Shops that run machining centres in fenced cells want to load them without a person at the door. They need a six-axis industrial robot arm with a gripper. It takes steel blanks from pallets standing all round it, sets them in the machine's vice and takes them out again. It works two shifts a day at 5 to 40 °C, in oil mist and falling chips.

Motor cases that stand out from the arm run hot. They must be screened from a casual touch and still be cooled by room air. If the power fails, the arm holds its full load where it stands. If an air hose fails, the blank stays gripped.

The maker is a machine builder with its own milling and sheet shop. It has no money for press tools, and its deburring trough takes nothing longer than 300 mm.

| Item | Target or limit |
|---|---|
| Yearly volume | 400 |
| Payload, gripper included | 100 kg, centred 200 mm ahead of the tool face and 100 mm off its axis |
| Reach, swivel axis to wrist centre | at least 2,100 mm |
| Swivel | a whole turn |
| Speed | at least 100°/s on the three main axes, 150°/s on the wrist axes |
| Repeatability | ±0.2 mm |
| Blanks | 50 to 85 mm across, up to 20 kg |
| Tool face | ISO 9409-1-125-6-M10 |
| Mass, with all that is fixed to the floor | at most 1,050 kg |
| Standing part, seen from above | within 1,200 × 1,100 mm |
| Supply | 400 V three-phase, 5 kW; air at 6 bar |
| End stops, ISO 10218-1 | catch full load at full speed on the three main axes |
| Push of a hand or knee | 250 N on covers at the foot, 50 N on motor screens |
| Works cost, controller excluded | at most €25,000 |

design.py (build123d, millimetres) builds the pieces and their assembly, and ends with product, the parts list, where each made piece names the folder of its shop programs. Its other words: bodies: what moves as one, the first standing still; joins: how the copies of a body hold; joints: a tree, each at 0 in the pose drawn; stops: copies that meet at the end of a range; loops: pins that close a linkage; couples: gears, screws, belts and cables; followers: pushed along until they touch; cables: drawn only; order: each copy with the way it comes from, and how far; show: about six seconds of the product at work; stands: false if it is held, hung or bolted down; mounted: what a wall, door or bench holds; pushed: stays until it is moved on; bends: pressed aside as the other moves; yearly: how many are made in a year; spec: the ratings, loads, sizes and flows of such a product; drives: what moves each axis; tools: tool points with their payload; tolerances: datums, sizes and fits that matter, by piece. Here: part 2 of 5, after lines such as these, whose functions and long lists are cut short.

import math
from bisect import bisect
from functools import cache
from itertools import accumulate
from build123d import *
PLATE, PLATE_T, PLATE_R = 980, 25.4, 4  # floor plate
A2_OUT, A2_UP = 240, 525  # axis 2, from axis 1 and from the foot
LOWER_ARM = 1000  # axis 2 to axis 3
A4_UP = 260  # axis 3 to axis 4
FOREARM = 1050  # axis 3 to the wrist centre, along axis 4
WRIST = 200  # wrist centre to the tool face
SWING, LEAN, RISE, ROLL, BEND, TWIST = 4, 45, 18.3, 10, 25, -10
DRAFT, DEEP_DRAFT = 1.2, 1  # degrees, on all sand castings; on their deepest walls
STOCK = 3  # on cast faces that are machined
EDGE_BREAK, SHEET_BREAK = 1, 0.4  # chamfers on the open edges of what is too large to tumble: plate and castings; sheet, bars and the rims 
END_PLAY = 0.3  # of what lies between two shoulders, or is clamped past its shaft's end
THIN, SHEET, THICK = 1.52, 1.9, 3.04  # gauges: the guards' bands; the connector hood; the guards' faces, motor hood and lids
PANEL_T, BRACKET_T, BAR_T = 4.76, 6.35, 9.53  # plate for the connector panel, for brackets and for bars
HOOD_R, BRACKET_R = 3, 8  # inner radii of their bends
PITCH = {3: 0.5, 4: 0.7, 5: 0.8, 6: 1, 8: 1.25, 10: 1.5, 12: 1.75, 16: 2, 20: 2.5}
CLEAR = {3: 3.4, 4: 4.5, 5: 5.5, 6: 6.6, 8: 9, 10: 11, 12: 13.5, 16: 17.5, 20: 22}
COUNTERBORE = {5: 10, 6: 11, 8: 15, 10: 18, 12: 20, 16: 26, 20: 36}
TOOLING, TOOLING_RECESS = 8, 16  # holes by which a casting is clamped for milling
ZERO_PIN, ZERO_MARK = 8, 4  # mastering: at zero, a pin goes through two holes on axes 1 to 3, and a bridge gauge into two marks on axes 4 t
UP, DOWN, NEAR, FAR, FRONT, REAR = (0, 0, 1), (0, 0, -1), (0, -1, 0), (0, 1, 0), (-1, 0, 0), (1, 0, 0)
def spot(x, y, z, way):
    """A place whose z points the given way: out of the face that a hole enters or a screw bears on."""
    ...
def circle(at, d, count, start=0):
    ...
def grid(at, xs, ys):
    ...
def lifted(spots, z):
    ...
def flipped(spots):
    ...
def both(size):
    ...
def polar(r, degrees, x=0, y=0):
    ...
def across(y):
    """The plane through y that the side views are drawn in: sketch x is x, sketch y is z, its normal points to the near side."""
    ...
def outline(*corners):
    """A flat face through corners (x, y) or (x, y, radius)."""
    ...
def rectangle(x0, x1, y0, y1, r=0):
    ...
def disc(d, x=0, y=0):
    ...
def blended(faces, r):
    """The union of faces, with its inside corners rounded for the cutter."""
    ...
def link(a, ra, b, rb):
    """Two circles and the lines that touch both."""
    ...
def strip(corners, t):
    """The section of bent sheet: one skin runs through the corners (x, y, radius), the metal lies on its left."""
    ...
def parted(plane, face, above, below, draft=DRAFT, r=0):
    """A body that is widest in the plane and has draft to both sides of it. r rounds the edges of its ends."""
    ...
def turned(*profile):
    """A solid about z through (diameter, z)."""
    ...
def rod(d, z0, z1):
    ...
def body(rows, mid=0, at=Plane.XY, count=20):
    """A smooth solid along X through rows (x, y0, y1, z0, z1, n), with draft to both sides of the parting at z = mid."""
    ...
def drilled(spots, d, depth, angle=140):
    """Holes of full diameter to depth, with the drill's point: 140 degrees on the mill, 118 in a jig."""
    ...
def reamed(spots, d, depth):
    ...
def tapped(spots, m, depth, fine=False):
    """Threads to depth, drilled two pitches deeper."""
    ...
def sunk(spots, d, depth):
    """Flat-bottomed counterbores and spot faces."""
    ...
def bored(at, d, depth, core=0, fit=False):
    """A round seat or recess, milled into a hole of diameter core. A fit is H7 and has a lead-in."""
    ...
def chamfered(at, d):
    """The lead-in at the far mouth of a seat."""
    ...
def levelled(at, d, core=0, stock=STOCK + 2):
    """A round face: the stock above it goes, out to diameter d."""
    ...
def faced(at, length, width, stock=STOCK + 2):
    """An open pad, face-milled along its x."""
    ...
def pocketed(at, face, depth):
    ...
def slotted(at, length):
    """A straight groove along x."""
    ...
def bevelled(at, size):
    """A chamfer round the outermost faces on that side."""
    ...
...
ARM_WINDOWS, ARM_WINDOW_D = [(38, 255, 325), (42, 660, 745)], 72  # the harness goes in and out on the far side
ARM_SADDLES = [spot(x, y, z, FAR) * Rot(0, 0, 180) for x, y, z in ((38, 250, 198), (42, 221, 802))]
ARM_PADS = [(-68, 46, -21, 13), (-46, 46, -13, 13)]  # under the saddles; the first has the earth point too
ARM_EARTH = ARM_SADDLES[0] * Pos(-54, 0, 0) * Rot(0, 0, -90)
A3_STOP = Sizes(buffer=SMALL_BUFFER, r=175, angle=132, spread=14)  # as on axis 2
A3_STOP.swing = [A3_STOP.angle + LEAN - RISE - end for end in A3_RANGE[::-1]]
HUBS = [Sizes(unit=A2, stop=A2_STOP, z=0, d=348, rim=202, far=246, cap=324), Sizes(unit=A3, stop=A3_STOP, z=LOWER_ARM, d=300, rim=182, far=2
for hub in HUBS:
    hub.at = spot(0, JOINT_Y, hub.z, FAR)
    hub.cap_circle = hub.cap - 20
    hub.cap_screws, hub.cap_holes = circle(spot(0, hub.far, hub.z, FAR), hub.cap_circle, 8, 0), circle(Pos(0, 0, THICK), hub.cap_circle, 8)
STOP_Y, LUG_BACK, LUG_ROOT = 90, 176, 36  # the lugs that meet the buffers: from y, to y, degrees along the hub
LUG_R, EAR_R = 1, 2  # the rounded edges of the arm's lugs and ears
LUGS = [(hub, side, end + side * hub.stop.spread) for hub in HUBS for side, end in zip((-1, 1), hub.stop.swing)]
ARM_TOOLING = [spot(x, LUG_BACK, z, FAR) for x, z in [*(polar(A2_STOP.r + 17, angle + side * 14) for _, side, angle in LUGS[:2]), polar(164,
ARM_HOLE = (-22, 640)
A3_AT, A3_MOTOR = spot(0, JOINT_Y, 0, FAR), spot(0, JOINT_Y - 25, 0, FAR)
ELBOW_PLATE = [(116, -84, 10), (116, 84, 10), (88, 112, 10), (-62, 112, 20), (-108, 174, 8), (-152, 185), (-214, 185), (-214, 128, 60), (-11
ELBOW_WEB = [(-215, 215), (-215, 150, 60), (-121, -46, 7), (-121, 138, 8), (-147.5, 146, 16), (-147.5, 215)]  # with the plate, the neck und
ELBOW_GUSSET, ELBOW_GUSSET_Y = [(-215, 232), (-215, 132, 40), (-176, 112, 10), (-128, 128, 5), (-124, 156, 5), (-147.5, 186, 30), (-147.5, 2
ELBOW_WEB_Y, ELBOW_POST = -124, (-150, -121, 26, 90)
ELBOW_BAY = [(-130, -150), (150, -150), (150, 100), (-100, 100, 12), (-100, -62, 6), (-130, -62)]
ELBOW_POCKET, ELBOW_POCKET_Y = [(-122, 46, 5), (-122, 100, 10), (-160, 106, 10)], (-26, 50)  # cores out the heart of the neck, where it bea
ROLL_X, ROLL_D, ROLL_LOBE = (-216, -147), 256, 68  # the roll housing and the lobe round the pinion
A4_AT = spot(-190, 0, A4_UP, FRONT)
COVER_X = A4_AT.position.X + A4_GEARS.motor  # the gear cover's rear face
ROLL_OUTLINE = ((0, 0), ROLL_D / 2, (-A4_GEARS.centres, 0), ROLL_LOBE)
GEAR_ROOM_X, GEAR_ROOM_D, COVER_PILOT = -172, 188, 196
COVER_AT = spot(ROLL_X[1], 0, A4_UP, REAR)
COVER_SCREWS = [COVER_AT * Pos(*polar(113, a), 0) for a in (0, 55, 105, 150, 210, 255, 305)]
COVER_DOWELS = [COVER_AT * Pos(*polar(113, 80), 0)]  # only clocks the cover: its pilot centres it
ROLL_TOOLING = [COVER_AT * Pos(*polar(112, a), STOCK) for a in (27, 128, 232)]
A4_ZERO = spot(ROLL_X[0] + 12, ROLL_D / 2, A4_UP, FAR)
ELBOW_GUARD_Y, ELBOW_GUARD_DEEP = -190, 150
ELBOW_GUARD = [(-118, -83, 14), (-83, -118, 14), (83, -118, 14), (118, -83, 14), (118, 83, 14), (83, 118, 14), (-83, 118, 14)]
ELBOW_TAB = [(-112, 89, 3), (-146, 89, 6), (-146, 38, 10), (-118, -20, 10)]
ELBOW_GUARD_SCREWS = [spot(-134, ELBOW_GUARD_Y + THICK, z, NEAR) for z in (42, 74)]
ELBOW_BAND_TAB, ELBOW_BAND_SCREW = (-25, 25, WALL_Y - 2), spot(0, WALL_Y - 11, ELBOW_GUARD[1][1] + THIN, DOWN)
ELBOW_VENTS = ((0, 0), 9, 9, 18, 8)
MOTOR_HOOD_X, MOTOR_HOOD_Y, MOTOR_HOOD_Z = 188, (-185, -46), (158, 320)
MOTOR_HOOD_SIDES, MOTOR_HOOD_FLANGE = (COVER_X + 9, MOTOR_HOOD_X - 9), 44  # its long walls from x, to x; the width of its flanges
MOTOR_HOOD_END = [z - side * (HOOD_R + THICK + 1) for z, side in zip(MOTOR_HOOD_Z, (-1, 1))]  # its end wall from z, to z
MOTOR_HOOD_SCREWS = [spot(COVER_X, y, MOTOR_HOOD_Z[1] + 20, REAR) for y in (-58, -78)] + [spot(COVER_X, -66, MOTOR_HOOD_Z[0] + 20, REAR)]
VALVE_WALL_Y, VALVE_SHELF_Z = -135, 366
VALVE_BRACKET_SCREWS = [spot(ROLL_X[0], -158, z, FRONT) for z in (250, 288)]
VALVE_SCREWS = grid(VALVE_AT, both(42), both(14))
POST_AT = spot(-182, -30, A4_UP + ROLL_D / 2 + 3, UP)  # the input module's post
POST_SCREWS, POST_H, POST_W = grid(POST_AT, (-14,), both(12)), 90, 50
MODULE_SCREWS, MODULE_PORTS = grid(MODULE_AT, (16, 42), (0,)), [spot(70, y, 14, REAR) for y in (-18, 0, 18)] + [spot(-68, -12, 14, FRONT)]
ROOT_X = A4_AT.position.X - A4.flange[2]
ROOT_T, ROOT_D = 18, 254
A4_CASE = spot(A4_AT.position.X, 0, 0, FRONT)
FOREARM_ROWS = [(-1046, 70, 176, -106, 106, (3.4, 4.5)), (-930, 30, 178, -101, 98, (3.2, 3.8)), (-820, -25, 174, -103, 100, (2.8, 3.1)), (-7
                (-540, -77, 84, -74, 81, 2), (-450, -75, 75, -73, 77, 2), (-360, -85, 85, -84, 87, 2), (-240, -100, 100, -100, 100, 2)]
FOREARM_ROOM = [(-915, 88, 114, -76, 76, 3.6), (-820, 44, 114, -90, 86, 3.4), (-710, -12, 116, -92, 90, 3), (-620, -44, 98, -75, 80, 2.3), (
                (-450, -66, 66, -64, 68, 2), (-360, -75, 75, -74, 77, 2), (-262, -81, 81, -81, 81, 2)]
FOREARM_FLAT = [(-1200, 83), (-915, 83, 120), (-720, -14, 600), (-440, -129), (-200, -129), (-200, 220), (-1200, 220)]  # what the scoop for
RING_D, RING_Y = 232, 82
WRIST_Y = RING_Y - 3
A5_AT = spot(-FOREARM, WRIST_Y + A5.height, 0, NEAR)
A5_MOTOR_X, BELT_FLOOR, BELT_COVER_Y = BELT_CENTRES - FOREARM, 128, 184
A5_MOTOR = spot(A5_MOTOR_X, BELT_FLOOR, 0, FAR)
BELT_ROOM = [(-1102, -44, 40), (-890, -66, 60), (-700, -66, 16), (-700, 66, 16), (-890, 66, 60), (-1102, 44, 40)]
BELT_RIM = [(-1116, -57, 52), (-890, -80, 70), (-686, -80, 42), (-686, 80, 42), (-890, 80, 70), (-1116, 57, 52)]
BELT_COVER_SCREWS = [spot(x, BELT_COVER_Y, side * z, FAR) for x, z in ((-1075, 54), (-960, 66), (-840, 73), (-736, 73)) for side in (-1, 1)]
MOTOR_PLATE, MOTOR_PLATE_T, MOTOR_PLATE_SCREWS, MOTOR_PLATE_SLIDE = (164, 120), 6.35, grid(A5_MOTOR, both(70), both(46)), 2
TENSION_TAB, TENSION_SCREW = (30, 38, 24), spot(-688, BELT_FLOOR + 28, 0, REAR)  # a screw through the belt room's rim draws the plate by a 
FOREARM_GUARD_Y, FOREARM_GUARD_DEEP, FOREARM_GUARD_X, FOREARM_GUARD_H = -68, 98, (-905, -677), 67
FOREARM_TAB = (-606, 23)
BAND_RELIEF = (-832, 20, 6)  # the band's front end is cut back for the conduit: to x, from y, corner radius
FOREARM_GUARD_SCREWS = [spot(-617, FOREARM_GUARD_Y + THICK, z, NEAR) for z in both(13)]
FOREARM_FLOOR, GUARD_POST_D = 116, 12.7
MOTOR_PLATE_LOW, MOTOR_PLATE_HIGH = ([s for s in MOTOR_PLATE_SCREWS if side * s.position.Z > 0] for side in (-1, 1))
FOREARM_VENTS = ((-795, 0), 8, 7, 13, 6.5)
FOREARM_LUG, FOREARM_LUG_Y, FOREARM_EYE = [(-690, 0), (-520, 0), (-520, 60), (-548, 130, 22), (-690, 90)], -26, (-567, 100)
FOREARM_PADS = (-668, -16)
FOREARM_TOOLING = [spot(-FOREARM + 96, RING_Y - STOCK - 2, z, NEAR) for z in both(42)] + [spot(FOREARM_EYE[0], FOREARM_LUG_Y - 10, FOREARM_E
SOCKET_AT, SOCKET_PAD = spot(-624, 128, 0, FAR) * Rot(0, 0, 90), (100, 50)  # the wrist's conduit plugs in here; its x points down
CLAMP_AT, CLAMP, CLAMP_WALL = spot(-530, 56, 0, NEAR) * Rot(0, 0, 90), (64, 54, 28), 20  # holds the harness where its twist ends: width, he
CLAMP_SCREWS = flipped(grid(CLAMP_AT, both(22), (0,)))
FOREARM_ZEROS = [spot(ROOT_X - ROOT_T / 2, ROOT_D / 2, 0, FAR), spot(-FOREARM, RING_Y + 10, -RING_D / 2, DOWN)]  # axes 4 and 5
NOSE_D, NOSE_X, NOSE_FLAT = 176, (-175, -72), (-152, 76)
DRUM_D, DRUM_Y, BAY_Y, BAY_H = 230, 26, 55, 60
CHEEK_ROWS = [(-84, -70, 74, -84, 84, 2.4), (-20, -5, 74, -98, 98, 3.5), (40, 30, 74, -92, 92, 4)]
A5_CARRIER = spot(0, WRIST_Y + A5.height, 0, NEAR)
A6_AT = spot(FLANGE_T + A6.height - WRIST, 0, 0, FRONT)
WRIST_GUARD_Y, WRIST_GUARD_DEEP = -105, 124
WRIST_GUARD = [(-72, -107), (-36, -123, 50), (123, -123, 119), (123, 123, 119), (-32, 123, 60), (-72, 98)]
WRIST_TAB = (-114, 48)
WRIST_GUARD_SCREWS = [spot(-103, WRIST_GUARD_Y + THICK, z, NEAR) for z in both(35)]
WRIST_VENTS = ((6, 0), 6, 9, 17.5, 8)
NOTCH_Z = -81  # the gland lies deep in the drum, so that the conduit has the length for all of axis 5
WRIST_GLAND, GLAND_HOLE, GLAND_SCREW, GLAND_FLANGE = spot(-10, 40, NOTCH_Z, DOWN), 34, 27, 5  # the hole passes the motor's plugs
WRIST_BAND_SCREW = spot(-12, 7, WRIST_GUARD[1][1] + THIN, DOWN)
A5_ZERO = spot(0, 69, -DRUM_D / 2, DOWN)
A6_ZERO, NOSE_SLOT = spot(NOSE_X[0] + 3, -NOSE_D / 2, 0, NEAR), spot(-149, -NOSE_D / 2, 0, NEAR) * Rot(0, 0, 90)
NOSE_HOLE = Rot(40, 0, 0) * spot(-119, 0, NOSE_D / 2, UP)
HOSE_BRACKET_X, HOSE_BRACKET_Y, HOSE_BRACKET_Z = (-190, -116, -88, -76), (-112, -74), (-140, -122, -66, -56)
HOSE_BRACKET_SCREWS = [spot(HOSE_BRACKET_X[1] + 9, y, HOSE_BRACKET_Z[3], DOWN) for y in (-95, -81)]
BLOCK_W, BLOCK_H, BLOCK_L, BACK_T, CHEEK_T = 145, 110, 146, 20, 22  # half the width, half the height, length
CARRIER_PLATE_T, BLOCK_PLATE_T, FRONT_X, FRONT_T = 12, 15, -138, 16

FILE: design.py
GRIP_PADS, GRIP_PAD, GRIP_PAD_SUNK, GRIP_PAD_WALL = ((-312, 36), (-280, 36), (-312, -4)), (20, 10), 7, 5  # three serrated pads face each other in jaw and fixed finger
FIXED_FINGER_X = -350
INNER_W = BLOCK_W - CHEEK_T
FIXED_FINGER_Y = (-INNER_W, -INNER_W + 24)
FIXED_SCREWS = [spot(FRONT_X, sum(FIXED_FINGER_Y) / 2, z, REAR) for z in both(10)]
HOLDER_Y = (-120, -90)
HOLDER_SCREWS = [spot(-27, y, BLOCK_PLATE_T - BLOCK_H, UP) for y in (-112, -98)]
TOOL_SADDLE = spot(-66, 30, -BLOCK_H, DOWN)
AIR_PORTS = [(-66, y) for y in (-108, -38)]
PROBE_HOLDER = [(2, -BLOCK_H), (-34, -BLOCK_H), (-34, -142, 7), (-62, -142, 3), (-58, -204, 3), (-26, -204, 3), (2, -124, 10)]
PROBE_AT = spot(-42, sum(HOLDER_Y) / 2, -204, DOWN)

BASE = Pos(0, 0, PLATE_T)
TURRET = BASE * Rot(0, 0, SWING)
ARM = TURRET * Pos(-A2_OUT, 0, A2_UP) * Rot(0, LEAN, 0)
ELBOW = ARM * Pos(0, 0, LOWER_ARM) * Rot(0, RISE - LEAN, 0)
FORE = ELBOW * Pos(0, 0, A4_UP) * Rot(ROLL, 0, 0)
HAND = FORE * Pos(-FOREARM, 0, 0) * Rot(0, -BEND, 0)
TOOL = HAND * Pos(-WRIST, 0, 0) * Rot(TWIST, 0, 0)
EYE_TO_EYE = (Pos(-A2_OUT, 0, A2_UP) * Rot(0, LEAN, 0) * Pos(HIGH_EYE[0], 0, HIGH_EYE[1])).position - Vector(LOW_EYE[0], 0, LOW_EYE[1])
SPAN = EYE_TO_EYE.length
BALANCER = TURRET * Pos(LOW_EYE[0], BALANCER_Y, LOW_EYE[1]) * Rot(0, -math.degrees(math.atan2(EYE_TO_EYE.Z, EYE_TO_EYE.X)), 0)
TIE_LENGTH = (CROSSHEAD[0], round(SPAN + HIGH_EYE_BLOCK[1]))
TIE_SCREW_X = (sum(CROSSHEAD) / 2, SPAN + HIGH_EYE_SCREW)
TIE_HOLES = grid(Pos(0, 0, BAR_T / 2), TIE_SCREW_X, both(TIE_SCREW_Y))
SIDE_BAR_HOLES = [spot(x, -BAR_T / 2, z, NEAR) for x, z in SIDE_BAR_SCREWS]


# ================================================================ castings
# Each has an outside (what the pattern gives) and cores; make_...() takes the one from the other and machines it.
# Where their bodies meet, the foundry's fillets are left off
@cache
def base_outside():
    parting = Plane.XY.offset(-STOCK)
    quarter = [(195, 96, 10), (FOOT, 122, 10), (FOOT, 160, 10), (160, FOOT, 10), (122, FOOT, 10), (96, 195, 10)]
    feet = [(*polar(math.hypot(x, y), math.degrees(math.atan2(y, x)) + 90 * k), r) for k in range(4) for x, y, r in quarter]
    snout = [(170, -80), (HOOD_X[0], -BOX_W, 20), (BOX_X[1] + STOCK + 2, -BOX_W, 3), (BOX_X[1] + STOCK + 2, BOX_W, 3), (HOOD_X[0], BOX_W, 20), (170, 80)]
    with BuildPart() as base:
        add(parted(parting, outline(*snout), BOX_H + 2 * STOCK, 0, DEEP_DRAFT))
        with BuildSketch(across(0)):  # the snout stays under the turret up to the terminal box
            add(outline((150, 102), (BOX_X[0] - 2, 102, 8), (BOX_X[0], 200), (150, 200)))
        extrude(amount=150, both=True, mode=Mode.SUBTRACT)
        add(turned((0, BASE_H + STOCK), (464, BASE_H + STOCK), (468, 130), (0, 130)), mode=Mode.SUBTRACT)  # and clear of the reducer's lugs
        add(parted(parting, outline(*feet), FOOT_T + STOCK + 1, 0, r=4))
        add(parted(parting, disc(BASE_D), BASE_H + 2 * STOCK, 0))
        add([parted(parting, link((x, y), 20.5, (0.92 * x, 0.92 * y), 21.5), BASE_H + 2 * STOCK, 0) for s in case_screws(A1, A1_AT, 0) + case_dowel(A1, A1_AT) for x, y, _ in [s.position]])  # a rib under each screw
        add(parted(parting, rectangle(*both(SIDE_BOSS + 1), SIDE_Y - STOCK - 1, -150, 4), SIDE_H + STOCK, 0))
        add(parted(parting, rectangle(*both(SIDE_BOSS + 14), -188, -150), SIDE_H - 4, 0))
        add(parted(parting, rectangle(*both(STOP_BED[0]), STOP_BED[1], DOG_AT.position.Y + STOCK + 1, 6), STOP_BED[2] + STOCK, 0))
        for side in (-1, 1):  # the horns behind the buffers
            for start, top, inset in ((STOP_SLOT - STOCK - 1, STOP_BED[2] - 4, 0), (DOG_FLANK + SWIVEL_BUFFER.length - 2 * STOCK, BOX_H + STOCK, 2)):
                add(parted(parting, rectangle(*(side * start, side * (STOP_HORN[0] - inset))[::side], STOP_HORN[1] + inset, STOP_HORN[2] - inset, 5), top + STOCK, 0, DEEP_DRAFT))
    return base.part


@cache
def base_cores():
    tunnel = outline((140, -60), (190, -66, 40), (292, -103), (292, 103), (190, 66, 40), (140, 60))
    with BuildPart() as core:  # the way of the harness
        sheet(Plane.XY.offset(TUNNEL_FLOOR), tunnel, TUNNEL_H[1])
        add(rod(TUNNEL_STEP_D, TUNNEL_FLOOR + TUNNEL_H[0], BOX_H), mode=Mode.SUBTRACT)  # the roof steps up as the outside does, so that the wall stays even
        add(turned((0, -25), (BASE_BORE - 2, -25), (BASE_BORE, -STOCK), (BASE_BORE - 5, 100), (0, 100)))
        extrude(Plane.YZ.offset(BOX_X[0] + 15) * rectangle(-103, 103, TUNNEL_FLOOR, BOX_H - 13, 10), amount=BOX_X[1] - BOX_X[0] - 28)
        add(parted(Plane.XY.offset(BOX_H - 20), rectangle(LID_X - 33, LID_X + 33, -83, 83, 8), 45, 0))
        extrude(Plane.YZ.offset(BOX_X[1] - 20) * rectangle(-96, 96, 22, BOX_H - 24, 10), amount=45)
        extrude(across(-150) * rectangle(-56, 56, 14, SIDE_H - 16, 10), amount=105)
    return [core.part]


def saddle_screws(at):
    return grid(at, SADDLE_HOLES, (0,))


def make_base():
    with BuildPart() as base:
        add(base_outside())
        add(base_cores(), mode=Mode.SUBTRACT)
        drilled(FOOT_TOOLING, TOOLING, FOOT_T + 5)
        drilled(flipped(lifted(FOOT_TOOLING, -FOOT_T - STOCK - 1)), TOOLING_RECESS, 10, 118)
        faced(spot(73, 20, 0, DOWN), 610, 520, STOCK + 0.5)
        levelled(spot(0, 0, BASE_H, UP), 458, BASE_BORE - 6)
        faced(spot(LID_X + 6, 0, BOX_H, UP) * Rot(0, 0, 90), 260, 130)
        bored(spot(0, 0, BASE_H, UP), BASE_PILOT, A1.height - A1.flange[2] + 2, BASE_BORE - 6, fit=True)
        for at in (spot(0, SIDE_Y - 11, SIDE_H, UP), spot(0, SIDE_Y - 11, 0, DOWN)):  # the side face and the rear face, half from each side
            pocketed(at, rectangle(-110, 110, -11, 11, 10.5), SIDE_H / 2 + 1)
        for at in (spot(BOX_X[1], 0, BOX_H, UP), spot(BOX_X[1], 0, 0, DOWN)):
            pocketed(at, rectangle(0, 22, -150, 150, 10.5), BOX_H / 2 + 1)
        sunk(lifted(FOOT_BOLTS, 2), COUNTERBORE[20], 2)
        drilled(FOOT_BOLTS, CLEAR[20], FOOT_T + 1)
        tapped(flipped(case_screws(A1, A1_AT, A1.flange[2])), 12, 27)
        tapped(flipped(lifted([*saddle_screws(BASE_SADDLE), BASE_EARTH], -TUNNEL_FLOOR)), 6, 12)
        tapped(LID_SCREWS + HOOD_SCREWS, 5, 15)
        tapped(PANEL_SCREWS + SIDE_SCREWS, 5, 11)
        reamed(flipped(FOOT_DOWELS) + case_dowel(A1, A1_AT), A1.dowel[0], DOWEL_HOLE)
        for at in FOOT_NOTCHES:  # for a pry bar
            pocketed(at, rectangle(-11, 11, -18, 18, 10.5), STOCK + 7)
        for z, way in ((BASE_H, UP), (0, DOWN)):  # the stop dog's room
            pocketed(spot(0, DOG_AT.position.Y + 32, z, way), rectangle(*both(STOP_SLOT), -32, 32, 10.5), BASE_H / 2 + 1)
        for at in A1_BUFFERS:
            pocketed(Pos(at.position.X, at.position.Y, BOX_H + STOCK), rectangle(0, math.copysign(22, -at.position.X), -42, 46, 10.5), 62)
        tapped(A1_BUFFERS, SWIVEL_BUFFER.m, 62)
        sunk([DOG_AT], DOG_SCREW[0] - 0.5, DOG_SCREW_IN)
        bored(DOG_AT, DOG_SCREW[0], DOG_SCREW_IN, DOG_SCREW[0] - 0.5, fit=True)
        tapped([DOG_AT * Pos(0, 0, -DOG_SCREW_IN)], DOG_SCREW[5], DOG_SCREW[4] + 13)
        reamed([Pos(*A1_ZERO, BOX_H + STOCK)], ZERO_PIN, 20)
    return base.part


def drafted(solid, plane, face):
    """Trims the ends of a round body to the face, which narrows to both sides of the parting."""
    return solid & parted(plane, face, 300, 300, DEEP_DRAFT)


def carrier_seat(unit, at):
    """Register, seal seat and dowel hole under the carrier of axis 2 or 3."""
    bored(at, unit.spigot, SPIGOT_H + 1, 58, fit=True)
    bored(at * Pos(0, 0, -SPIGOT_H - 1), INPUT_SEAL[1], INPUT_SEAL[2] + 1, 58, fit=True)
    reamed(carrier_dowel(unit, at), unit.dowel[0], DOWEL_HOLE)


def horn(stop, axis):
    """It stands out of the wall, beside the arm's hub."""
    inner, outer = 4 - stop.buffer.d / 2, 4 + stop.buffer.d / 2
    (a, b), (d, c) = ([(at * Pos(u, 0, STOCK + 2)).position for u in (inner, outer)] for at in buffer_seats(stop, axis))
    return parted(across(0), outline(*[(p.X, p.Z, 5) for p in (a, b, c, d)]), 0, horn_top(stop), DEEP_DRAFT)


def horn_seats(stop, axis):
    half = stop.buffer.d / 2
    for side, at in zip((-1, 1), buffer_seats(stop, axis)):
        pocketed(at * Rot(-90 * side, 0, 0) * Pos(0, 0, half + 2), rectangle(*both(half + 14), 0, -22 * side, 10.5), 2 * half + 3)
    tapped(buffer_seats(stop, axis), stop.buffer.m, BUFFER_STUD + 1.6 * PITCH[stop.buffer.m])
    reamed(zero_hole(stop, axis, horn_top(stop)), ZERO_PIN, 12)


def motor_seat(motor, at, core, depth, wet=None):
    """A wet seat opens by a hole (diameter, depth) into a gear room, and has an O-ring before the motor's pilot."""
    floor = PILOT_H + (GROOVE if wet else 1)
    bored(at * Rot(180, 0, 0), motor.pilot, floor, core, fit=True)
    if wet:
        bored(at * Pos(0, 0, floor) * Rot(180, 0, 0), *wet)
    tapped(motor_screws(motor, at), motor.m, depth)


@cache
def turret_outside():
    pad = rectangle(*MOTOR_PAD[:2], 228, A1_MOTOR.position.Z + 2 * STOCK, 8)
    with BuildPart() as turret:
        for d, low, high in ((DECK_D, *DECK), (NECK_D, A1_Z - 5, DECK[0] + 10), (DOME_D, DECK[0], DOME_Z + STOCK + 1)):
            add(drafted(rod(d, low - 5, high + 5), across(0), rectangle(-300, 300, low, high)))
        add(parted(across(0), outline(*COLUMN), STOCK - A2_MOTOR.position.Y, WALL_Y, r=5))
        add(parted(across(0), disc(206, -A2_OUT, A2_UP), 0, JOINT_Y + STOCK))  # seat of the axis 2 reducer
        add([horn(A2_STOP, A2_AXIS), parted(across(0), rectangle(-122, -90, DECK[0] + 10, 362, 5), 0, horn_top(A2_STOP) - 8)])  # and its strut to the deck
        add(parted(across(0), rectangle(A1_ZERO[0] - 20, A1_ZERO[0] + 20, DECK[0] + 1, DECK[1] - 1, 7), 0, A1_ZERO[1] + 16, DEEP_DRAFT))  # ear for the zero pin
        add(parted(across(0), pad, STOCK - MOTOR_PAD[2], 0, DEEP_DRAFT))
        add(parted(across(0), rectangle(-130, -80, 250, A1_MOTOR.position.Z - 1), -A2_MOTOR.position.Y - 4, 0))
        add(parted(across(0), link(LOW_EYE, 42, (LOW_EYE[0] - 22, 560), 58), STOCK - LUG_Y[0], 0))  # lug for the balancer's pin
        add(parted(across(0), outline(*LIFT_LUG), 12, 12, r=5))
        add(parted(across(0), disc(LIFT_RIM[0], *LIFT_EYE), LIFT_RIM[1], LIFT_RIM[1], r=4))
    return turret.part


@cache
def turret_cores():
    gear_top, seat_top = A1_Z + A1_GEARS.bearing_at - STOCK, A1_Z + A1_GEARS.top - STOCK
    with BuildPart() as gears:  # room of the centre gear, its bearing and the guide pipe
        add(turned((0, 172), (120, 176), (252, 184), (252, gear_top), (184, gear_top), (184, seat_top), (94, seat_top), (94, 322), (0, 324)))
    with BuildPart() as column:
        sheet(across(WALL_Y - 34), outline(*COLUMN_ROOM), WALL_Y - 58 - A2_MOTOR.position.Y)
        add(Pos(-A2_OUT, 0, A2_UP) * across(0).location * turned((0, 165), (104, 165), (108, 130), (108, 0), (60, 0), (60, -93), (58, -125), (0, -125)))
    return [gears.part, column.part]


def make_turret():
    with BuildPart() as turret:
        add(turret_outside())
        add(turret_cores(), mode=Mode.SUBTRACT)
        drilled(DECK_TOOLING, TOOLING, 36)
        levelled(A1_AT, NECK_D + 2, 252, 5.5)
        bored(A1_AT, A1.spigot, A1_GEARS.bearing_at, 252, fit=True)
        levelled(A1_AT * Pos(0, 0, -A1_GEARS.bearing_at), 250, 184, STOCK + 1)
        bored(A1_AT * Pos(0, 0, -A1_GEARS.bearing_at), A1_GEARS.bearing[1], A1_GEARS.bearing[2] + END_PLAY, 184, fit=True)
        bored(A1_AT * Pos(0, 0, -A1_GEARS.top - END_PLAY), 174, 2, 94)  # clears the inner ring
        bored(A1_AT * Pos(0, 0, -A1_GEARS.top - END_PLAY - 2), A1_GEARS.pipe, 21, 94, fit=True)
        bored(spot(0, -A1_GEARS.centres, A1_Z, DOWN), 70, 40)
        reamed(carrier_dowel(A1, A1_AT), A1.dowel[0], DOWEL_HOLE)
        reamed([spot(*A1_ZERO, DECK[0] + 4, DOWN)], ZERO_PIN, 26)
        tapped(carrier_screws(A1, A1_AT, 0), 16, 32)
        pocketed(Pos(0, A1_MOTOR.position.Y - 10, A1_MOTOR.position.Z + 8), rectangle(MOTOR_PAD[0] - 1, MOTOR_PAD[1] + 4, -104, 102, 10.5), 8)
        levelled(PIPE_AT, PIPE_FLANGE + 8, 94, 12)
        chamfered(PIPE_AT, A1_GEARS.pipe)
        motor_seat(MAIN_MOTOR, A1_MOTOR, 0, 24, wet=(70, 33))
        pocketed(DECK_SADDLE * Pos(0, 0, 6), rectangle(-46, 46, -28, 66, 10.5), 6)
        tapped(saddle_screws(DECK_SADDLE), 6, 13)
        tapped(PIPE_SCREWS, 5, 10)
        sunk(lifted(A1_GREASE, 6), 16, 6)
        tapped(A1_GREASE, 10, 11, fine=True)
        drilled(A1_GREASE, 5, 42)
        levelled(A2_AT, 212, 58)
        carrier_seat(A2, A2_AT)
        tapped(carrier_screws(A2, A2_AT, 0), 16, 36)
        horn_seats(A2_STOP, A2_AXIS)
        pocketed(Pos(LOW_EYE[0], LUG_Y[1], LOW_EYE[1] + 43), rectangle(-90, 70, 0, 22, 10.5), EYE_R + 45)  # the lug's inner face
        levelled(spot(-A2_OUT, A2_MOTOR.position.Y, A2_UP, NEAR), MAIN_MOTOR.corner + 4, 108, STOCK + 0.5)
        motor_seat(MAIN_MOTOR, A2_MOTOR, 108, 29)
        levelled(GUARD_STAY * Pos(ANGLE_FOOT / 2 + 3, 0, 0), 72, 0, STOCK + 0.5)
        tapped([GUARD_STAY * s for s in ANGLE_SCREWS], 6, 13)
        levelled(LOW_PIN, PIN_FLANGE + 2)
        bored(LOW_PIN, EYE_BEARING[0], LUG_Y[1] - LUG_Y[0] + 1, fit=True)
        tapped(circle(LOW_PIN, PIN_CIRCLE, 8), 6, 14)
        faced(spot(20, MOTOR_PAD[2], 262, NEAR), 240, 76)
        tapped(BRACKET_SCREWS, 6, 18)
        pocketed(STRIKER_AT * Pos(0, 0, STRIKER_IN), rectangle(*both(STRIKER_W / 2 + 0.1), -46, 46, 10.5), STRIKER_IN)
        tapped(STRIKER_SCREWS, 12, 22)
        bored(spot(LIFT_EYE[0], LIFT_RIM[1], LIFT_EYE[1], FAR), LIFT_EYE_D, 2 * LIFT_RIM[1] + 1)
    return turret.part


def lug(hub, side, angle):
    """A wedge on the hub's rim, outside the reducer's flange. Its face stands square to the buffer."""
    stop, root = hub.stop, hub.unit.flange[0] / 2 + 5
    face, tip = stop.buffer.length / 2 + BUFFER_GAP, stop.r + stop.buffer.d / 2 + 4
    start = math.degrees(math.asin(face / root))
    corners = [(tip, face, 6), (tip - 8, face + 36, 30), *[(*polar(root, start + LUG_ROOT * k / 3), 3) for k in (3, 2, 1, 0)]]
    return Pos(0, hub.z) * Rot(0, 0, angle) * outline(*[(u, side * v, r) for u, v, r in corners[::side]])


@cache
def lower_arm_outside():
    parting = across(ARM_PARTING)
    with BuildPart() as arm:
        add(body(ARM_ROWS, ARM_PARTING, ARM_PLANE))
        for hub in HUBS:
            add(spot(0, 0, hub.z, FAR) * turned((0, ARM_Y - STOCK), (hub.d - 2, ARM_Y - STOCK), (hub.d, ARM_PARTING), (hub.d - 3, hub.rim), (hub.cap + 2, hub.far + STOCK), (0, hub.far + STOCK)))
            x, _, z = zero_hole(hub.stop, Pos(), 0)[0].position
            add(parted(parting, link((x, hub.z + z), 13, (0.78 * x, hub.z + 0.78 * z), 22), 10, LUG_BACK - ARM_PARTING, r=EAR_R))  # ear for the zero pin
        add([parted(parting, lug(*place), ARM_PARTING - STOP_Y, LUG_BACK - ARM_PARTING, r=LUG_R) for place in LUGS])
        add(parted(parting, disc(82, *HIGH_EYE), ARM_PARTING - EAR_Y[0] + STOCK, 0))  # boss for the balancer's pin
        add(parted(parting, link(HIGH_EYE, 46, (84, 880), 100), 26, EAR_Y[1] + STOCK - ARM_PARTING, r=EAR_R))
        add([parted(Plane(at * Pos(0, 0, -deep)), rectangle(*pad, 8), deep + STOCK, 0) for at, pad, deep in zip(ARM_SADDLES, ARM_PADS, (21, 9))])
    return arm.part


@cache
def lower_arm_cores():
    with BuildPart() as room:
        add(body(ARM_ROOM, ARM_PARTING + 8, ARM_PLANE))
        add([hub.at * rod(hub.d - 12, 0, 200) for hub in HUBS], mode=Mode.SUBTRACT)
        add([parted(across(190), link((x, low), ARM_WINDOW_D / 2, (x, high), ARM_WINDOW_D / 2), 0, 85) for x, low, high in ARM_WINDOWS])
    bores = [spot(0, ARM_PARTING, hub.z, FAR) * turned((0, -60), (d - 3, -60), (d, 0), (d - 4, 105), (0, 105)) for hub in HUBS for d in [hub.unit.body - 2]]
    return [room.part, *bores]

def make_lower_arm():
    with BuildPart() as arm:
        add(lower_arm_outside())
        add(lower_arm_cores(), mode=Mode.SUBTRACT)
        drilled(ARM_TOOLING, TOOLING, LUG_BACK + 2 - STOP_Y)
        for hub in HUBS:
            seat, rim = spot(0, ARM_Y, hub.z, NEAR), spot(0, hub.far, hub.z, FAR)
            levelled(seat, hub.unit.flange[0] + 3, hub.unit.body - 8)
            bored(seat, hub.unit.body, REGISTER_H + 2, hub.unit.body - 8, fit=True)
            tapped(flipped(case_screws(hub.unit, hub.at, hub.unit.flange[2])), 12, 28)
            levelled(rim, hub.d + 2, hub.unit.body - 8)
            tapped(hub.cap_screws, 6, 12)
            reamed(case_dowel(hub.unit, hub.at), hub.unit.dowel[0], DOWEL_HOLE)
            reamed(zero_hole(hub.stop, Pos(0, 0, hub.z), LUG_BACK), ZERO_PIN, 28)
        levelled(spot(HIGH_EYE[0], EAR_Y[0], HIGH_EYE[1], NEAR), 82)
        levelled(HIGH_PIN, PIN_FLANGE + 2)
        sunk([HIGH_PIN], EYE_BEARING[0] - 0.5, EAR_Y[1] - EAR_Y[0] + 0.4)
        bored(HIGH_PIN, EYE_BEARING[0], EAR_Y[1] - EAR_Y[0] + 0.2, EYE_BEARING[0] - 0.5, fit=True)
        tapped(circle(HIGH_PIN, PIN_CIRCLE, 8), 6, 14)
        pocketed(spot(0, ARM_Y - STOCK, LOWER_ARM + HUBS[1].d / 2, NEAR), rectangle(-50, 50, -4, 18, 10.5), 66)  # where the gate was
        for at, (x0, x1, y0, y1) in zip(ARM_SADDLES, ARM_PADS):
            faced(at * Pos((x0 + x1) / 2, (y0 + y1) / 2, 0), x1 - x0 + 2, y1 - y0 + 2)
            tapped(saddle_screws(at), 6, 21)
        tapped([ARM_EARTH], 6, 21)
        tapped([spot(ARM_HOLE[0], 128, ARM_HOLE[1], NEAR)], 8, 18)
    return arm.part


@cache
def elbow_outside():
    ends = rectangle(ROLL_X[0] - STOCK - 1.5, ROLL_X[1] + STOCK + 1.5, 0, 500)
    with BuildPart() as elbow:
        add(parted(across(0), outline(*ELBOW_PLATE), 0, WALL_Y))
        add(parted(across(0), rectangle(*both(ELBOW_BAND_TAB[1] + 5), -121, -100), 0, WALL_Y))  # pad for the guard's band
        add(parted(across(0), disc(222), 0, JOINT_Y + STOCK))  # seat of the axis 3 reducer
        add(horn(A3_STOP, Pos()))
        add(parted(across(0), outline(*ELBOW_GUSSET), 0, ELBOW_GUSSET_Y, DEEP_DRAFT))
        add(parted(across(0), outline(*ELBOW_WEB), -ELBOW_WEB_Y, 0, r=4))
        add(parted(across(ELBOW_WEB_Y + 8), rectangle(ELBOW_POST[0], ELBOW_POST[1] - 3, *ELBOW_POST[2:], 8), ELBOW_WEB_Y + 8 - ELBOW_GUARD_Y + 1, 0))
        add(drafted(Solid.extrude(spot(-230, 0, A4_UP, REAR) * link(*ROLL_OUTLINE), (100, 0, 0)), across(0), ends))
        add(parted(across(0), rectangle(ROLL_X[0] + 2, ROLL_X[1] - 2, A4_UP + 100, POST_AT.position.Z + STOCK, 5), 58, 0))
    return elbow.part


@cache
def elbow_cores():
    with BuildPart() as bay:
        add(parted(across(0), outline(*ELBOW_BAY), 0, A3_MOTOR.position.Y - STOCK))
        add(parted(across(0), rectangle(-125, 150, -150, 117), -ELBOW_WEB_Y - 16, 0))
        sheet(across(ELBOW_POCKET_Y[1]), outline(*ELBOW_POCKET), ELBOW_POCKET_Y[1] - ELBOW_POCKET_Y[0])
        add(spot(0, 0, 0, FAR) * turned((0, 50), (60, 50), (60, 93), (58, 120), (0, 120)))
    wall = A4_AT.position.X - STOCK, GEAR_ROOM_X + STOCK
    gears = spot(0, 0, A4_UP, REAR) * turned((0, -250), (A4_BEARING[1] - 2, -247), (A4_BEARING[1] - 2, wall[0]), (80, wall[0]), (80, wall[1]), (182, wall[1]), (182, ROLL_X[1] + STOCK + 1), (ROLL_D + 6, ROLL_X[1] + STOCK + 2), (ROLL_D + 6, -66), (0, -62))
    return [bay.part, gears]


def make_elbow_housing():
    front, room, wall = spot(ROLL_X[0], 0, A4_UP, FRONT), ROLL_X[1] - GEAR_ROOM_X, GEAR_ROOM_X - A4_AT.position.X
    with BuildPart() as elbow:
        add(elbow_outside())
        add(elbow_cores(), mode=Mode.SUBTRACT)
        drilled(ROLL_TOOLING, TOOLING, ROLL_X[1] - ROLL_X[0] + 2 * STOCK + 1)
        drilled(ROLL_TOOLING, TOOLING_RECESS, 9, 118)
        levelled(A3_AT, 224, 58)
        carrier_seat(A3, A3_AT)
        tapped(carrier_screws(A3, A3_AT, 0), 12, 32)
        horn_seats(A3_STOP, Pos())
        pocketed(A3_MOTOR * Rot(180, 0, 0) * Pos(0, 0, STOCK + 1), rectangle(-91, 91, -91, 91, 10.5), STOCK + 1)
        motor_seat(MAIN_MOTOR, A3_MOTOR, 58, 29)
        pocketed(spot(0, WALL_Y, ELBOW_BAND_SCREW.position.Z - 11, FAR), rectangle(-45, 45, -11, 11, 10.5), 24)
        tapped([ELBOW_BAND_SCREW], 6, 13)
        faced(spot(-136, ELBOW_GUARD_Y + THICK, 58, NEAR) * Rot(0, 0, 90), 70, 36)
        tapped(ELBOW_GUARD_SCREWS, 6, 14)
        levelled(front, ROLL_D + 26, A4_BEARING[1] - 2)
        levelled(spot(ROLL_X[0], -A4_GEARS.centres, A4_UP, FRONT), 224)
        bevelled(front, EDGE_BREAK)
        bored(front, A4_BEARING[1] + 4, A4_AT.position.X - ROLL_X[0], 80)
        chamfered(front, A4_BEARING[1] + 4)
        bored(A4_AT, A4.spigot, SPIGOT_H + 1, 80, fit=True)
        bored(A4_AT, A4.bore, 22, 80)
        reamed(carrier_dowel(A4, A4_AT), A4.dowel[0], DOWEL_HOLE)
        tapped(VALVE_BRACKET_SCREWS, 8, 18)
        levelled(COVER_AT, ROLL_D + 2, 182, 5)
        levelled(COVER_AT * Pos(-A4_GEARS.centres, 0, 0), 224, 0, 5)
        bored(COVER_AT, GEAR_ROOM_D, room, A4.bore)
        bored(COVER_AT, COVER_PILOT, SPIGOT_H + 1, GEAR_ROOM_D, fit=True)
        screwed(flipped(carrier_screws(A4, A4_AT, -wall)), A4.screws[2], wall, A4.sink)
        bored(COVER_AT * Pos(-A4_GEARS.centres, 0, 0), 60, room)
        sunk([COVER_AT * Pos(-A4_GEARS.centres, 0, -room)], 28, 7)
        tapped(COVER_SCREWS, 8, 18)
        reamed(COVER_DOWELS, 8, DOWEL_HOLE)
        reamed([A4_ZERO], ZERO_MARK, 6)
        pocketed(spot(ROLL_X[0], -30, POST_AT.position.Z + 11, FRONT), rectangle(-50, 50, -11, 11, 10.5), ROLL_X[1] - ROLL_X[0])  # seat of the module's post
        tapped(POST_SCREWS, 6, 11.5)
    return elbow.part


def forearm_oval(grow):
    return rectangle(FOREARM_GUARD_X[0] - grow, FOREARM_GUARD_X[1] + grow, *both(FOREARM_GUARD_H + grow), FOREARM_GUARD_H - 5 + grow)


@cache
def forearm_outside():
    along_y = lambda face, y0, y1: drafted(Solid.extrude(across(y1 + 5) * face, (0, y0 - y1 - 10, 0)), Plane.XY, rectangle(face.bounding_box().min.X + 0.2, face.bounding_box().max.X - 0.2, y0, y1))
    with BuildPart() as arm:
        add(body(FOREARM_ROWS) & parted(Plane.XY, outline(*FOREARM_FLAT), 140, 140))
        ring = spot(-FOREARM, 0, 0, FAR) * turned((0, 60), (RING_D, 60), (RING_D, 112), (RING_D - 12, 136), (RING_D - 38, 158), (RING_D - 76, 172), (0, 174))
        add(drafted(ring, Plane.XY, rectangle(-1200, -900, RING_Y - STOCK - 1.5, 200)))
        add(along_y(outline(*BELT_RIM), FOREARM_FLOOR, BELT_COVER_Y + STOCK))
        add(along_y(rectangle(FOREARM_TAB[0] - 26, FOREARM_TAB[0], *both(FOREARM_TAB[1]), 8), FOREARM_GUARD_Y - 1, -30))
        add(drafted(spot(0, 0, 0, REAR) * rod(ROOT_D, -270, -220), Plane.XY, rectangle(ROOT_X - ROOT_T - STOCK - 1, ROOT_X + STOCK + 1, -200, 200)))
        add(drafted(Solid.extrude(across(0) * outline(*FOREARM_LUG), (0, -50, 0)), Plane.XY, rectangle(-700, -500, FOREARM_LUG_Y - 10, FOREARM_LUG_Y + 10)))
        add(Pos(*FOREARM_PADS, 0) * turned((0, -97), (28, -97), (34, -50), (34, 50), (28, 97), (0, 97)))
        add(along_y(Pos(SOCKET_AT.position.X, 0) * rectangle(*both(SOCKET_PAD[1] / 2), *both(SOCKET_PAD[0] / 2), 6), 60, SOCKET_AT.position.Y + STOCK + 0.5))
    return arm.part


@cache
def forearm_cores():
    with BuildPart() as core:
        add(body(FOREARM_ROOM))
        add(CLAMP_AT * prism(rectangle(-60, 60, *both(CLAMP_WALL)), -40, 0), mode=Mode.SUBTRACT)  # leaves a flat for the harness clamp
        add(SOCKET_AT * prism(socket_window(WRIST_SOCKET, 0.5, 3), -50, 30))
        add(spot(0, 0, 0, REAR) * turned((0, -275), (A4.body - 6, -275), (A4.body - 6, -197), (0, -194)))
        sheet(across(FOREARM_FLOOR), forearm_oval(5), 240)
        sheet(across(140), rectangle(A5_MOTOR_X - 61, A5_MOTOR_X + 61, -53, 53, 8), 40)
        sheet(across(230), outline(*BELT_ROOM), 230 - BELT_FLOOR - STOCK)
        sheet(across(A5_AT.position.Y + 4), disc(A5.body - 6, -FOREARM), 120)
        add(parted(Plane.XY, rectangle(-1200, -100, -105, 215), 120, 120), mode=Mode.INTERSECT)
    return [core.part]


def make_forearm():
    root, ring = spot(ROOT_X, 0, 0, REAR), spot(-FOREARM, RING_Y, 0, NEAR)
    seat = A5_AT * Pos(0, 0, A5.flange[1])
    with BuildPart() as arm:
        add(forearm_outside())
        add(forearm_cores(), mode=Mode.SUBTRACT)
        drilled(FOREARM_TOOLING, TOOLING, 56)
        drilled(FOREARM_TOOLING[:2], TOOLING_RECESS, 11, 118)
        levelled(root, ROOT_D + 4, A4.body - 6)
        rim_broken(root, ROOT_D)
        bored(root, A4.body, REGISTER_H + 2, A4.body - 6, fit=True)
        back_faced(root * Pos(0, 0, -ROOT_T), ROOT_D, 210)
        drilled(flipped(case_screws(A4, A4_CASE, A4.flange[2])), CLEAR[10], ROOT_T + 5)
        levelled(ring, RING_D + 4, A5.body - 6)
        rim_broken(ring, RING_D)
        bored(ring, A5.flange[0] + 3, seat.position.Y - RING_Y, A5.body - 6)
        bored(seat, A5.body, REGISTER_H + 2, A5.body - 6, fit=True)
        tapped(case_screws(A5, A5_AT, A5.flange[1]), 8, 20)
        pocketed(spot(FOREARM_TAB[0] - 13, FOREARM_GUARD_Y - 2, 0, NEAR), rectangle(-26, 20, -30, 30, 10.5), 2 + THICK)
        tapped(FOREARM_GUARD_SCREWS, 6, 14)
        drilled(FOREARM_TOOLING[2:], 25, 22, 118)
        faced(spot(-900, BELT_COVER_Y, 0, FAR), 432, 162, STOCK + 0.4)
        pocketed(A5_MOTOR * Pos(0, 0, STOCK + 1), rectangle(*both(MOTOR_PLATE[0] / 2 + 3), *both(MOTOR_PLATE[1] / 2 + 3), 10.5), STOCK + 1)
        tapped(MOTOR_PLATE_LOW, 6, 18)
        tapped(BELT_COVER_SCREWS, 5, 11)
        drilled(MOTOR_PLATE_HIGH, CLEAR[6], BELT_FLOOR - FOREARM_FLOOR + 1)
        pocketed(SOCKET_AT * Pos(0, 0, 5), rectangle(*both(SOCKET_PAD[0] / 2 + 4), *both(SOCKET_PAD[1] / 2 + 2), 10.5), 5)
        tapped(socket_screws(WRIST_SOCKET, SOCKET_AT), 4, 10)
        screwed(lifted(CLAMP_SCREWS, CLAMP_WALL + 6), 6, CLAMP_WALL + 6, 6)
        pocketed(spot(TENSION_SCREW.position.X, BELT_COVER_Y, 0, FAR), rectangle(0, 22, -20, 20, 10.5), 38)
        drilled([TENSION_SCREW], CLEAR[6], 14, 118)
        for unit, at in ((A4, A4_CASE), (A5, A5_AT)):
            reamed(case_dowel(unit, at), unit.dowel[0], DOWEL_HOLE)
        reamed(FOREARM_ZEROS, ZERO_MARK, 6)
    return arm.part


@cache
def wrist_outside():
    x, y = NOSE_FLAT
    with BuildPart() as wrist:
        add(drafted(spot(0, 0, 0, REAR) * rod(NOSE_D, -190, -60), Plane.XY, outline((NOSE_X[0] - STOCK, -100), (NOSE_X[1], -100), (NOSE_X[1], y + 1), (x, y + 1), (x, 100), (NOSE_X[0] - STOCK, 100))))
        add(drafted(spot(0, 0, 0, FAR) * rod(DRUM_D, 0, 90), Plane.XY, rectangle(-130, 130, DRUM_Y, y + 2)))
        add(drafted(spot(0, 0, 0, FAR) * rod(A5.carrier + 4, 60, 90), Plane.XY, rectangle(-130, 130, 50, WRIST_Y + STOCK + 1)))
        add(body(CHEEK_ROWS, count=8))
        add(parted(Plane.XY, rectangle(WRIST_TAB[0] - 2, -84, WRIST_GUARD_Y - 1, -60, 6), WRIST_TAB[1], STOCK - HOSE_BRACKET_Z[3], r=3))
        add(parted(Plane.XY.offset(NOTCH_Z), rectangle(-62, 140, -60, 61, 8), 0, 60, -DRAFT), mode=Mode.SUBTRACT)
        add(parted(Plane.XY, rectangle(-64, 26, -8, 60, 8), 0, -NOTCH_Z))
        add(WRIST_BAND_SCREW * turned((0, 0), (18, 0), (24, -45), (0, -45)))  # post for the guard's band
    return wrist.part


@cache
def wrist_cores():
    register = A6_AT.position.X - A6.flange[1] + REGISTER_H + 1
    with BuildPart() as core:  # the axis 6 drive lies here
        add(spot(0, 0, 0, REAR) * turned((0, -210), (A6.body - 6, -207), (A6.body - 6, register), (A6.body + 4, register), (A6.body + 4, NOSE_X[1] + 2), (0, NOSE_X[1] + 2)))
        add(parted(Plane.XY, rectangle(NOSE_X[1] - 4, 145, -95, BAY_Y), BAY_H, BAY_H))
        add(WRIST_GLAND * turned((0, -25), (GLAND_HOLE, -25), (GLAND_HOLE, 0), (GLAND_HOLE - 2, 20), (0, 20)))
    return [core.part]


def make_wrist_body():
    nose, seat, face = spot(NOSE_X[0], 0, 0, FRONT), A6_AT * Pos(0, 0, A6.flange[1]), spot(0, WRIST_Y, 0, FAR)
    bolts = carrier_screws(A5, A5_CARRIER, A5.height + WRIST_Y - BAY_Y)
    with BuildPart() as wrist:
        add(wrist_outside())
        add(wrist_cores(), mode=Mode.SUBTRACT)
        levelled(nose, NOSE_D + 4, A6.body - 6)
        bored(nose, A6.flange[0] + 1, seat.position.X - NOSE_X[0], A6.body - 6)
        bored(seat, A6.body, REGISTER_H + 2, A6.body - 6, fit=True)
        tapped(case_screws(A6, A6_AT, A6.flange[1]), 8, 20)
        levelled(face, A5.carrier + 8)
        bored(face, A5.spigot, SPIGOT_H + 1, fit=True)
        sunk(bolts, M10_WASHER[0] + 1, A5.sink)
        drilled(lifted(bolts, -A5.sink), CLEAR[10], WRIST_Y - BAY_Y - A5.sink + 1)
        reamed(carrier_dowel(A5, A5_CARRIER) + case_dowel(A6, A6_AT), A5.dowel[0], DOWEL_HOLE)
        faced(spot(-100, WRIST_GUARD_Y + THICK, 0, NEAR) * Rot(0, 0, 90), 126, 36)
        tapped(WRIST_GUARD_SCREWS, 6, 14)
        tapped([WRIST_BAND_SCREW], 6, 15)
        tapped(grid(WRIST_GLAND, both(GLAND_SCREW), (0,)), 5, 12)
        pocketed(spot(-100, WRIST_GUARD_Y + THICK, HOSE_BRACKET_Z[3], NEAR), rectangle(-28, 28, -22, 0, 10.5), HOSE_BRACKET_Y[1] + 0.5 - WRIST_GUARD_Y - THICK)
        tapped(HOSE_BRACKET_SCREWS, 6, 13)
        reamed([A5_ZERO], ZERO_MARK, 6)
        slotted(A6_ZERO, 14)
        slotted(NOSE_SLOT, 44)
        tapped([NOSE_HOLE], 5, 8)
    return wrist.part


# ================================================================ sheet and plate
def make_floor_plate():
    with BuildPart() as plate:
        sheet(Plane.XY, rectangle(*both(PLATE / 2), *both(PLATE / 2), PLATE_R), PLATE_T)
        bevelled(Pos(0, 0, PLATE_T), EDGE_BREAK)
        drilled(ANCHORS, 18, PLATE_T + 1)
        tapped(lifted(FOOT_BOLTS, PLATE_T - FOOT_T + 1), 20, PLATE_T + 5)
        reamed(lifted(FOOT_DOWELS, PLATE_T), A1.dowel[0], DOWEL_HOLE)
    return plate.part


def make_side_cover():
    with BuildPart() as cover:
        sheet(across(SIDE_Y), rectangle(*both(SIDE_BOSS), 1, SIDE_H - 1, 3), THICK)
        pierced(lifted(SIDE_SCREWS, THICK), CLEAR[5])
    return cover.part


def make_battery_lid():
    with BuildPart() as lid:
        sheet(Plane.XY.offset(BOX_H), rectangle(LID_X - 47, LID_X + 47, *both(LID_W), 5), THICK)
        pierced(lifted(LID_SCREWS, THICK), CLEAR[5])
        pierced(flipped(lifted(grid(BOARD_AT, both(BOARD_HOLES[0]), both(BOARD_HOLES[1])), -BOARD_POST - THICK)), CLEAR[3])
        pierced(flipped(lifted(BATTERY_SCREWS, -THICK)), CLEAR[4])
    return lid.part


def socket_window(socket, play, r):
    return rectangle(*both(socket.cut[0] / 2 + play), *both(socket.cut[1] / 2 + play), r)


def make_connector_plate():
    with BuildPart() as plate:
        sheet(Plane(PANEL_AT), rectangle(*both(BOX_W - 2), -65, 65, 4), PANEL_T)
        add([at * prism(socket_window(socket, 0.5, 2), -PANEL_T, 0) for socket, at in zip((POWER_SOCKET, SIGNAL_SOCKET), SOCKETS)], mode=Mode.SUBTRACT)
        pierced(lifted(PANEL_SCREWS, PANEL_T), CLEAR[5])
        pierced([AIR_INLET], AIR_INLET_D + 0.5)
        tapped(SOCKET_SCREWS, 4, PANEL_T + 2)
    return plate.part


def make_connector_hood():
    front, rear = HOOD_X
    with BuildPart() as hood:
        sheet(Plane.YZ.offset(front), strip([(-HOOD_W, 2), (-HOOD_W, BOX_H, 2), (HOOD_W, BOX_H, 2), (HOOD_W, 2)], SHEET), rear - front - 7)
        sheet(across(HOOD_W - 5), strip([(rear - 20, BOX_H), (rear - SHEET, BOX_H, 2), (rear - SHEET, 70)], SHEET), 2 * HOOD_W - 10)  # the flap that the cables leave under
        with BuildSketch(Plane.XY.offset(BOX_H - 1)):  # room for the battery lid
            add(rectangle(front - 10, LID_X + 49, *both(LID_W + 2), 3))
        extrude(amount=5, mode=Mode.SUBTRACT)
        with BuildSketch(across(0)):
            add(rectangle(rear - 42, rear + 10, -10, 16, 3))
        extrude(amount=2 * HOOD_W, both=True, mode=Mode.SUBTRACT)
        pierced(lifted(HOOD_SCREWS, SHEET), CLEAR[5])
    return hood.part


def guard_face(y, corners, vents, screws):
    with BuildPart() as face:
        sheet(across(y + THICK), vented(outline(*corners), *vents), THICK)
        pierced(lifted(screws, THICK), CLEAR[6])
    return face.part


def guard_band(y, corners, deep, screws=(), tab=None):
    """The rolled band that is welded behind a guard's face. All but the forearm's are steadied by a screw from below"""
    with BuildPart() as band:
        sheet(across(y + deep), strip(corners, THIN), deep - THICK)
        if tab:
            sheet(Plane.XY.offset(screws[0].position.Z - THIN), rectangle(*tab[:2], y + deep - 20, tab[2], 6), THIN)
        if screws:
            pierced(lifted(screws, THIN), CLEAR[6] + 1.4)
    return band.part


def make_shoulder_guard_face():
    outside = across(SHOULDER_GUARD_Y).location
    blank = guard_face(SHOULDER_GUARD_Y, SHOULDER_GUARD, SHOULDER_VENTS, SHOULDER_GUARD_SCREWS)
    with BuildPart() as face:
        add(blank)
        bevelled(outside, SHEET_BREAK)
        vents_broken(outside, *SHOULDER_VENTS)
    return face.part


def make_shoulder_guard_band():
    bottom = SHOULDER_GUARD[0][1]  # open below, round the axis 1 motor
    return guard_band(SHOULDER_GUARD_Y, [(145, bottom + 6), *SHOULDER_GUARD[1:], (-102, bottom)], SHOULDER_GUARD_DEEP, [GUARD_STAY * ANGLE_HOLES[1]])


def make_elbow_guard_face():
    return guard_face(ELBOW_GUARD_Y, ELBOW_GUARD + ELBOW_TAB, ELBOW_VENTS, ELBOW_GUARD_SCREWS)


def make_elbow_guard_band():
    return guard_band(ELBOW_GUARD_Y, [(ELBOW_GUARD[0][0], 70), *ELBOW_GUARD, (-110, 91)], ELBOW_GUARD_DEEP, [ELBOW_BAND_SCREW], ELBOW_BAND_TAB)


def oval_corners():
    (front, rear), h = FOREARM_GUARD_X, FOREARM_GUARD_H
    return [(rear, h, h - 5), (front, h, h - 5), (front, -h, h - 5), (rear, -h, h - 5)]


def make_forearm_guard_face():
    (front, rear), (end, half) = FOREARM_GUARD_X, FOREARM_TAB
    with BuildPart() as face:
        sheet(across(FOREARM_GUARD_Y + THICK), vented(blended([outline(*oval_corners()), rectangle(rear - 30, end, *both(half), 3)], 3), *FOREARM_VENTS), THICK)
        pierced(lifted(FOREARM_GUARD_SCREWS, THICK), CLEAR[6])
    return face.part


def make_forearm_guard_band():
    (front, rear), (x, y, r) = FOREARM_GUARD_X, BAND_RELIEF
    blank = guard_band(FOREARM_GUARD_Y, [(rear, 2), *oval_corners(), (rear, -2)], FOREARM_GUARD_DEEP)
    with BuildPart() as band:
        add(blank)
        extrude(rectangle(front - 2 * r, x, y, FOREARM_FLOOR, r), amount=FOREARM_GUARD_H + 1, both=True, mode=Mode.SUBTRACT)
    return band.part


def make_guard_post():  # welded behind the forearm guard's face
    with BuildPart() as post:
        sheet(Plane.XY.reverse(), disc(GUARD_POST_D), FOREARM_FLOOR - FOREARM_GUARD_Y - THICK)
        tapped([Pos()], 6, 15)
    return post.part


def make_wrist_guard_face():
    (end, half), root = WRIST_TAB, WRIST_GUARD[0][0]
    return guard_face(WRIST_GUARD_Y, WRIST_GUARD + [(root, half, 3), (end, half, 6), (end, -half, 6), (root, -half, 3)], WRIST_VENTS, WRIST_GUARD_SCREWS)


def make_wrist_guard_band():
    return guard_band(WRIST_GUARD_Y, WRIST_GUARD, WRIST_GUARD_DEEP, [WRIST_BAND_SCREW])

def make_guard_bracket():
    foot, face, r = MOTOR_PAD[2], SHOULDER_GUARD_Y + THICK, BRACKET_R + BRACKET_T
    with BuildPart() as bracket:
        sheet(Plane.YZ.offset(-BRACKET_W / 2), strip([(foot, BRACKET_FOOT_Z[0] - 12), (foot, BRACKET_TOP, r), (face, BRACKET_TOP, r), (face, BRACKET_FACE_Z[0] - 10)], BRACKET_T), BRACKET_W)
        pierced([spot(0, foot - BRACKET_T, z, NEAR) for z in BRACKET_FOOT_Z], CLEAR[6])
        tapped([spot(0, face, z, NEAR) for z in BRACKET_FACE_Z], 6, BRACKET_T + 2)
    return bracket.part


def make_angle_bracket():  # one stays the shoulder guard, one carries the harness on the elbow
    with BuildPart() as bracket:
        sheet(across(BRACKET_W / 2), strip([(0, ANGLE_LEG), (0, 0, BRACKET_R + BRACKET_T), (ANGLE_FOOT, 0)], BRACKET_T), BRACKET_W)
        drilled(lifted(ANGLE_SCREWS, BRACKET_T), CLEAR[6], BRACKET_T + 1)
        tapped(ANGLE_HOLES, 6, BRACKET_T + 2)
    return bracket.part


def bracket_screws():
    return [s for s in PIPE_SCREWS if s.position.X > 0]


def make_harness_bracket():
    (x, _, z), foot = PIPE_SADDLE.position, DOME_Z + PIPE_FLANGE_T
    with BuildPart() as bracket:
        sheet(across(PIPE_BRACKET_W / 2), strip([(x, z + SADDLE_W / 2 + 2), (x, foot, HOOD_R + THICK), (PIPE_BRACKET_X, foot)], THICK), PIPE_BRACKET_W)
        pierced(lifted(bracket_screws(), PIPE_FLANGE_T + THICK), CLEAR[5])
        tapped(saddle_screws(PIPE_SADDLE), 6, THICK + 2)
    return bracket.part


def hub_cap(hub, edge=0):
    with BuildPart() as cap:
        sheet(Plane.XY, disc(hub.cap), THICK)
        pierced(hub.cap_holes, CLEAR[6])
        if edge:
            bevelled(Pos(0, 0, THICK), edge)
    return cap.part


def make_shoulder_hub_cap():
    return hub_cap(HUBS[0], SHEET_BREAK)


def make_elbow_hub_cap():
    return hub_cap(HUBS[1])


@cache
def folded_motor_hood():
    (front, rear), (near, far), (low, high), r = MOTOR_HOOD_SIDES, MOTOR_HOOD_Y, MOTOR_HOOD_Z, HOOD_R + THICK
    with BuildPart() as hood:
        sheet(Plane.YZ.offset(front), strip([(far, high), (near, high, r), (near, low, r), (far, low)], THICK), rear - front)
        sheet(across(far), strip([(COVER_X, high + 30), (COVER_X, high - THICK, r), (COVER_X + 20, high - THICK)], THICK), MOTOR_HOOD_FLANGE)  # flanges
        sheet(across(far), strip([(COVER_X, low + 30), (COVER_X, low, r), (COVER_X + 20, low)], THICK), MOTOR_HOOD_FLANGE)
        sheet(Plane.XY.offset(MOTOR_HOOD_END[0]), strip([(MOTOR_HOOD_X - 20, near), (MOTOR_HOOD_X, near, r), (MOTOR_HOOD_X, far)], THICK), MOTOR_HOOD_END[1] - MOTOR_HOOD_END[0])  # end wall
        pierced(lifted(MOTOR_HOOD_SCREWS, THICK), CLEAR[6])
        pierced(lifted(MOTOR_HOOD_SCREWS[2:], MOTOR_HOOD_X - COVER_X), 12)  # for the driver
    return hood.part


def make_motor_hood():
    (front, rear), (near, far), (low, high), r = MOTOR_HOOD_SIDES, MOTOR_HOOD_Y, MOTOR_HOOD_Z, HOOD_R + THICK
    folded, short = folded_motor_hood(), far - MOTOR_HOOD_FLANGE - 8  # the cutter stops short of the flanges
    with BuildPart() as hood:
        add(folded)
        bevelled(spot(0, far, 0, FAR), SHEET_BREAK)  # the open side, where the cables pass
        for z, end, out in zip(MOTOR_HOOD_Z, MOTOR_HOOD_END, (DOWN, UP)):
            edge_broken((rear, near + r, z), (rear, far, z), REAR, out)
            edge_broken((MOTOR_HOOD_X, near + r, end), (MOTOR_HOOD_X, far, end), REAR, out)
            edge_broken((front, near + r, z), (front, short, z), FRONT, out)
        for y, out in ((near, NEAR), (near + THICK, FAR)):
            edge_broken((front, y, low + r), (front, y, high - r), FRONT, out)
    return hood.part


def make_valve_bracket():
    wall, shelf, foot, r = VALVE_WALL_Y, VALVE_SHELF_Z, ROLL_X[0], BRACKET_R + BRACKET_T
    with BuildPart() as bracket:
        sheet(across(wall), outline((foot - 18, 236), (foot - 18, shelf - r), (-300, shelf - r), (-300, shelf - 26), (-250, 236)), BRACKET_T)
        sheet(Plane.XY.offset(236), strip([(foot, wall - 40), (foot, wall, r), (foot - 20, wall)], BRACKET_T), 66)
        sheet(Plane.YZ.offset(-300), strip([(wall, shelf - 20), (wall, shelf, r), (wall - 20, shelf)], BRACKET_T), 300 + foot - 18)
        sheet(Plane.XY.offset(shelf - BRACKET_T), rectangle(-300, -198, wall - 72, wall - 18), BRACKET_T)
        drilled(lifted(VALVE_BRACKET_SCREWS, BRACKET_T), CLEAR[8], BRACKET_T + 1)
        drilled(VALVE_SCREWS, CLEAR[5], BRACKET_T + 1)
    return bracket.part


def make_module_post():
    with BuildPart() as post:
        sheet(across(POST_W / 2), strip([(-26, 0), (14, 0, BRACKET_R + BRACKET_T), (14, POST_H - BRACKET_T, BRACKET_R), (72, POST_H - BRACKET_T)], BRACKET_T), POST_W)
        drilled([POST_AT.inverse() * s for s in lifted(POST_SCREWS, BRACKET_T)], CLEAR[6], BRACKET_T + 1)
        tapped([POST_AT.inverse() * s for s in MODULE_SCREWS], 5, BRACKET_T + 2)
    return post.part
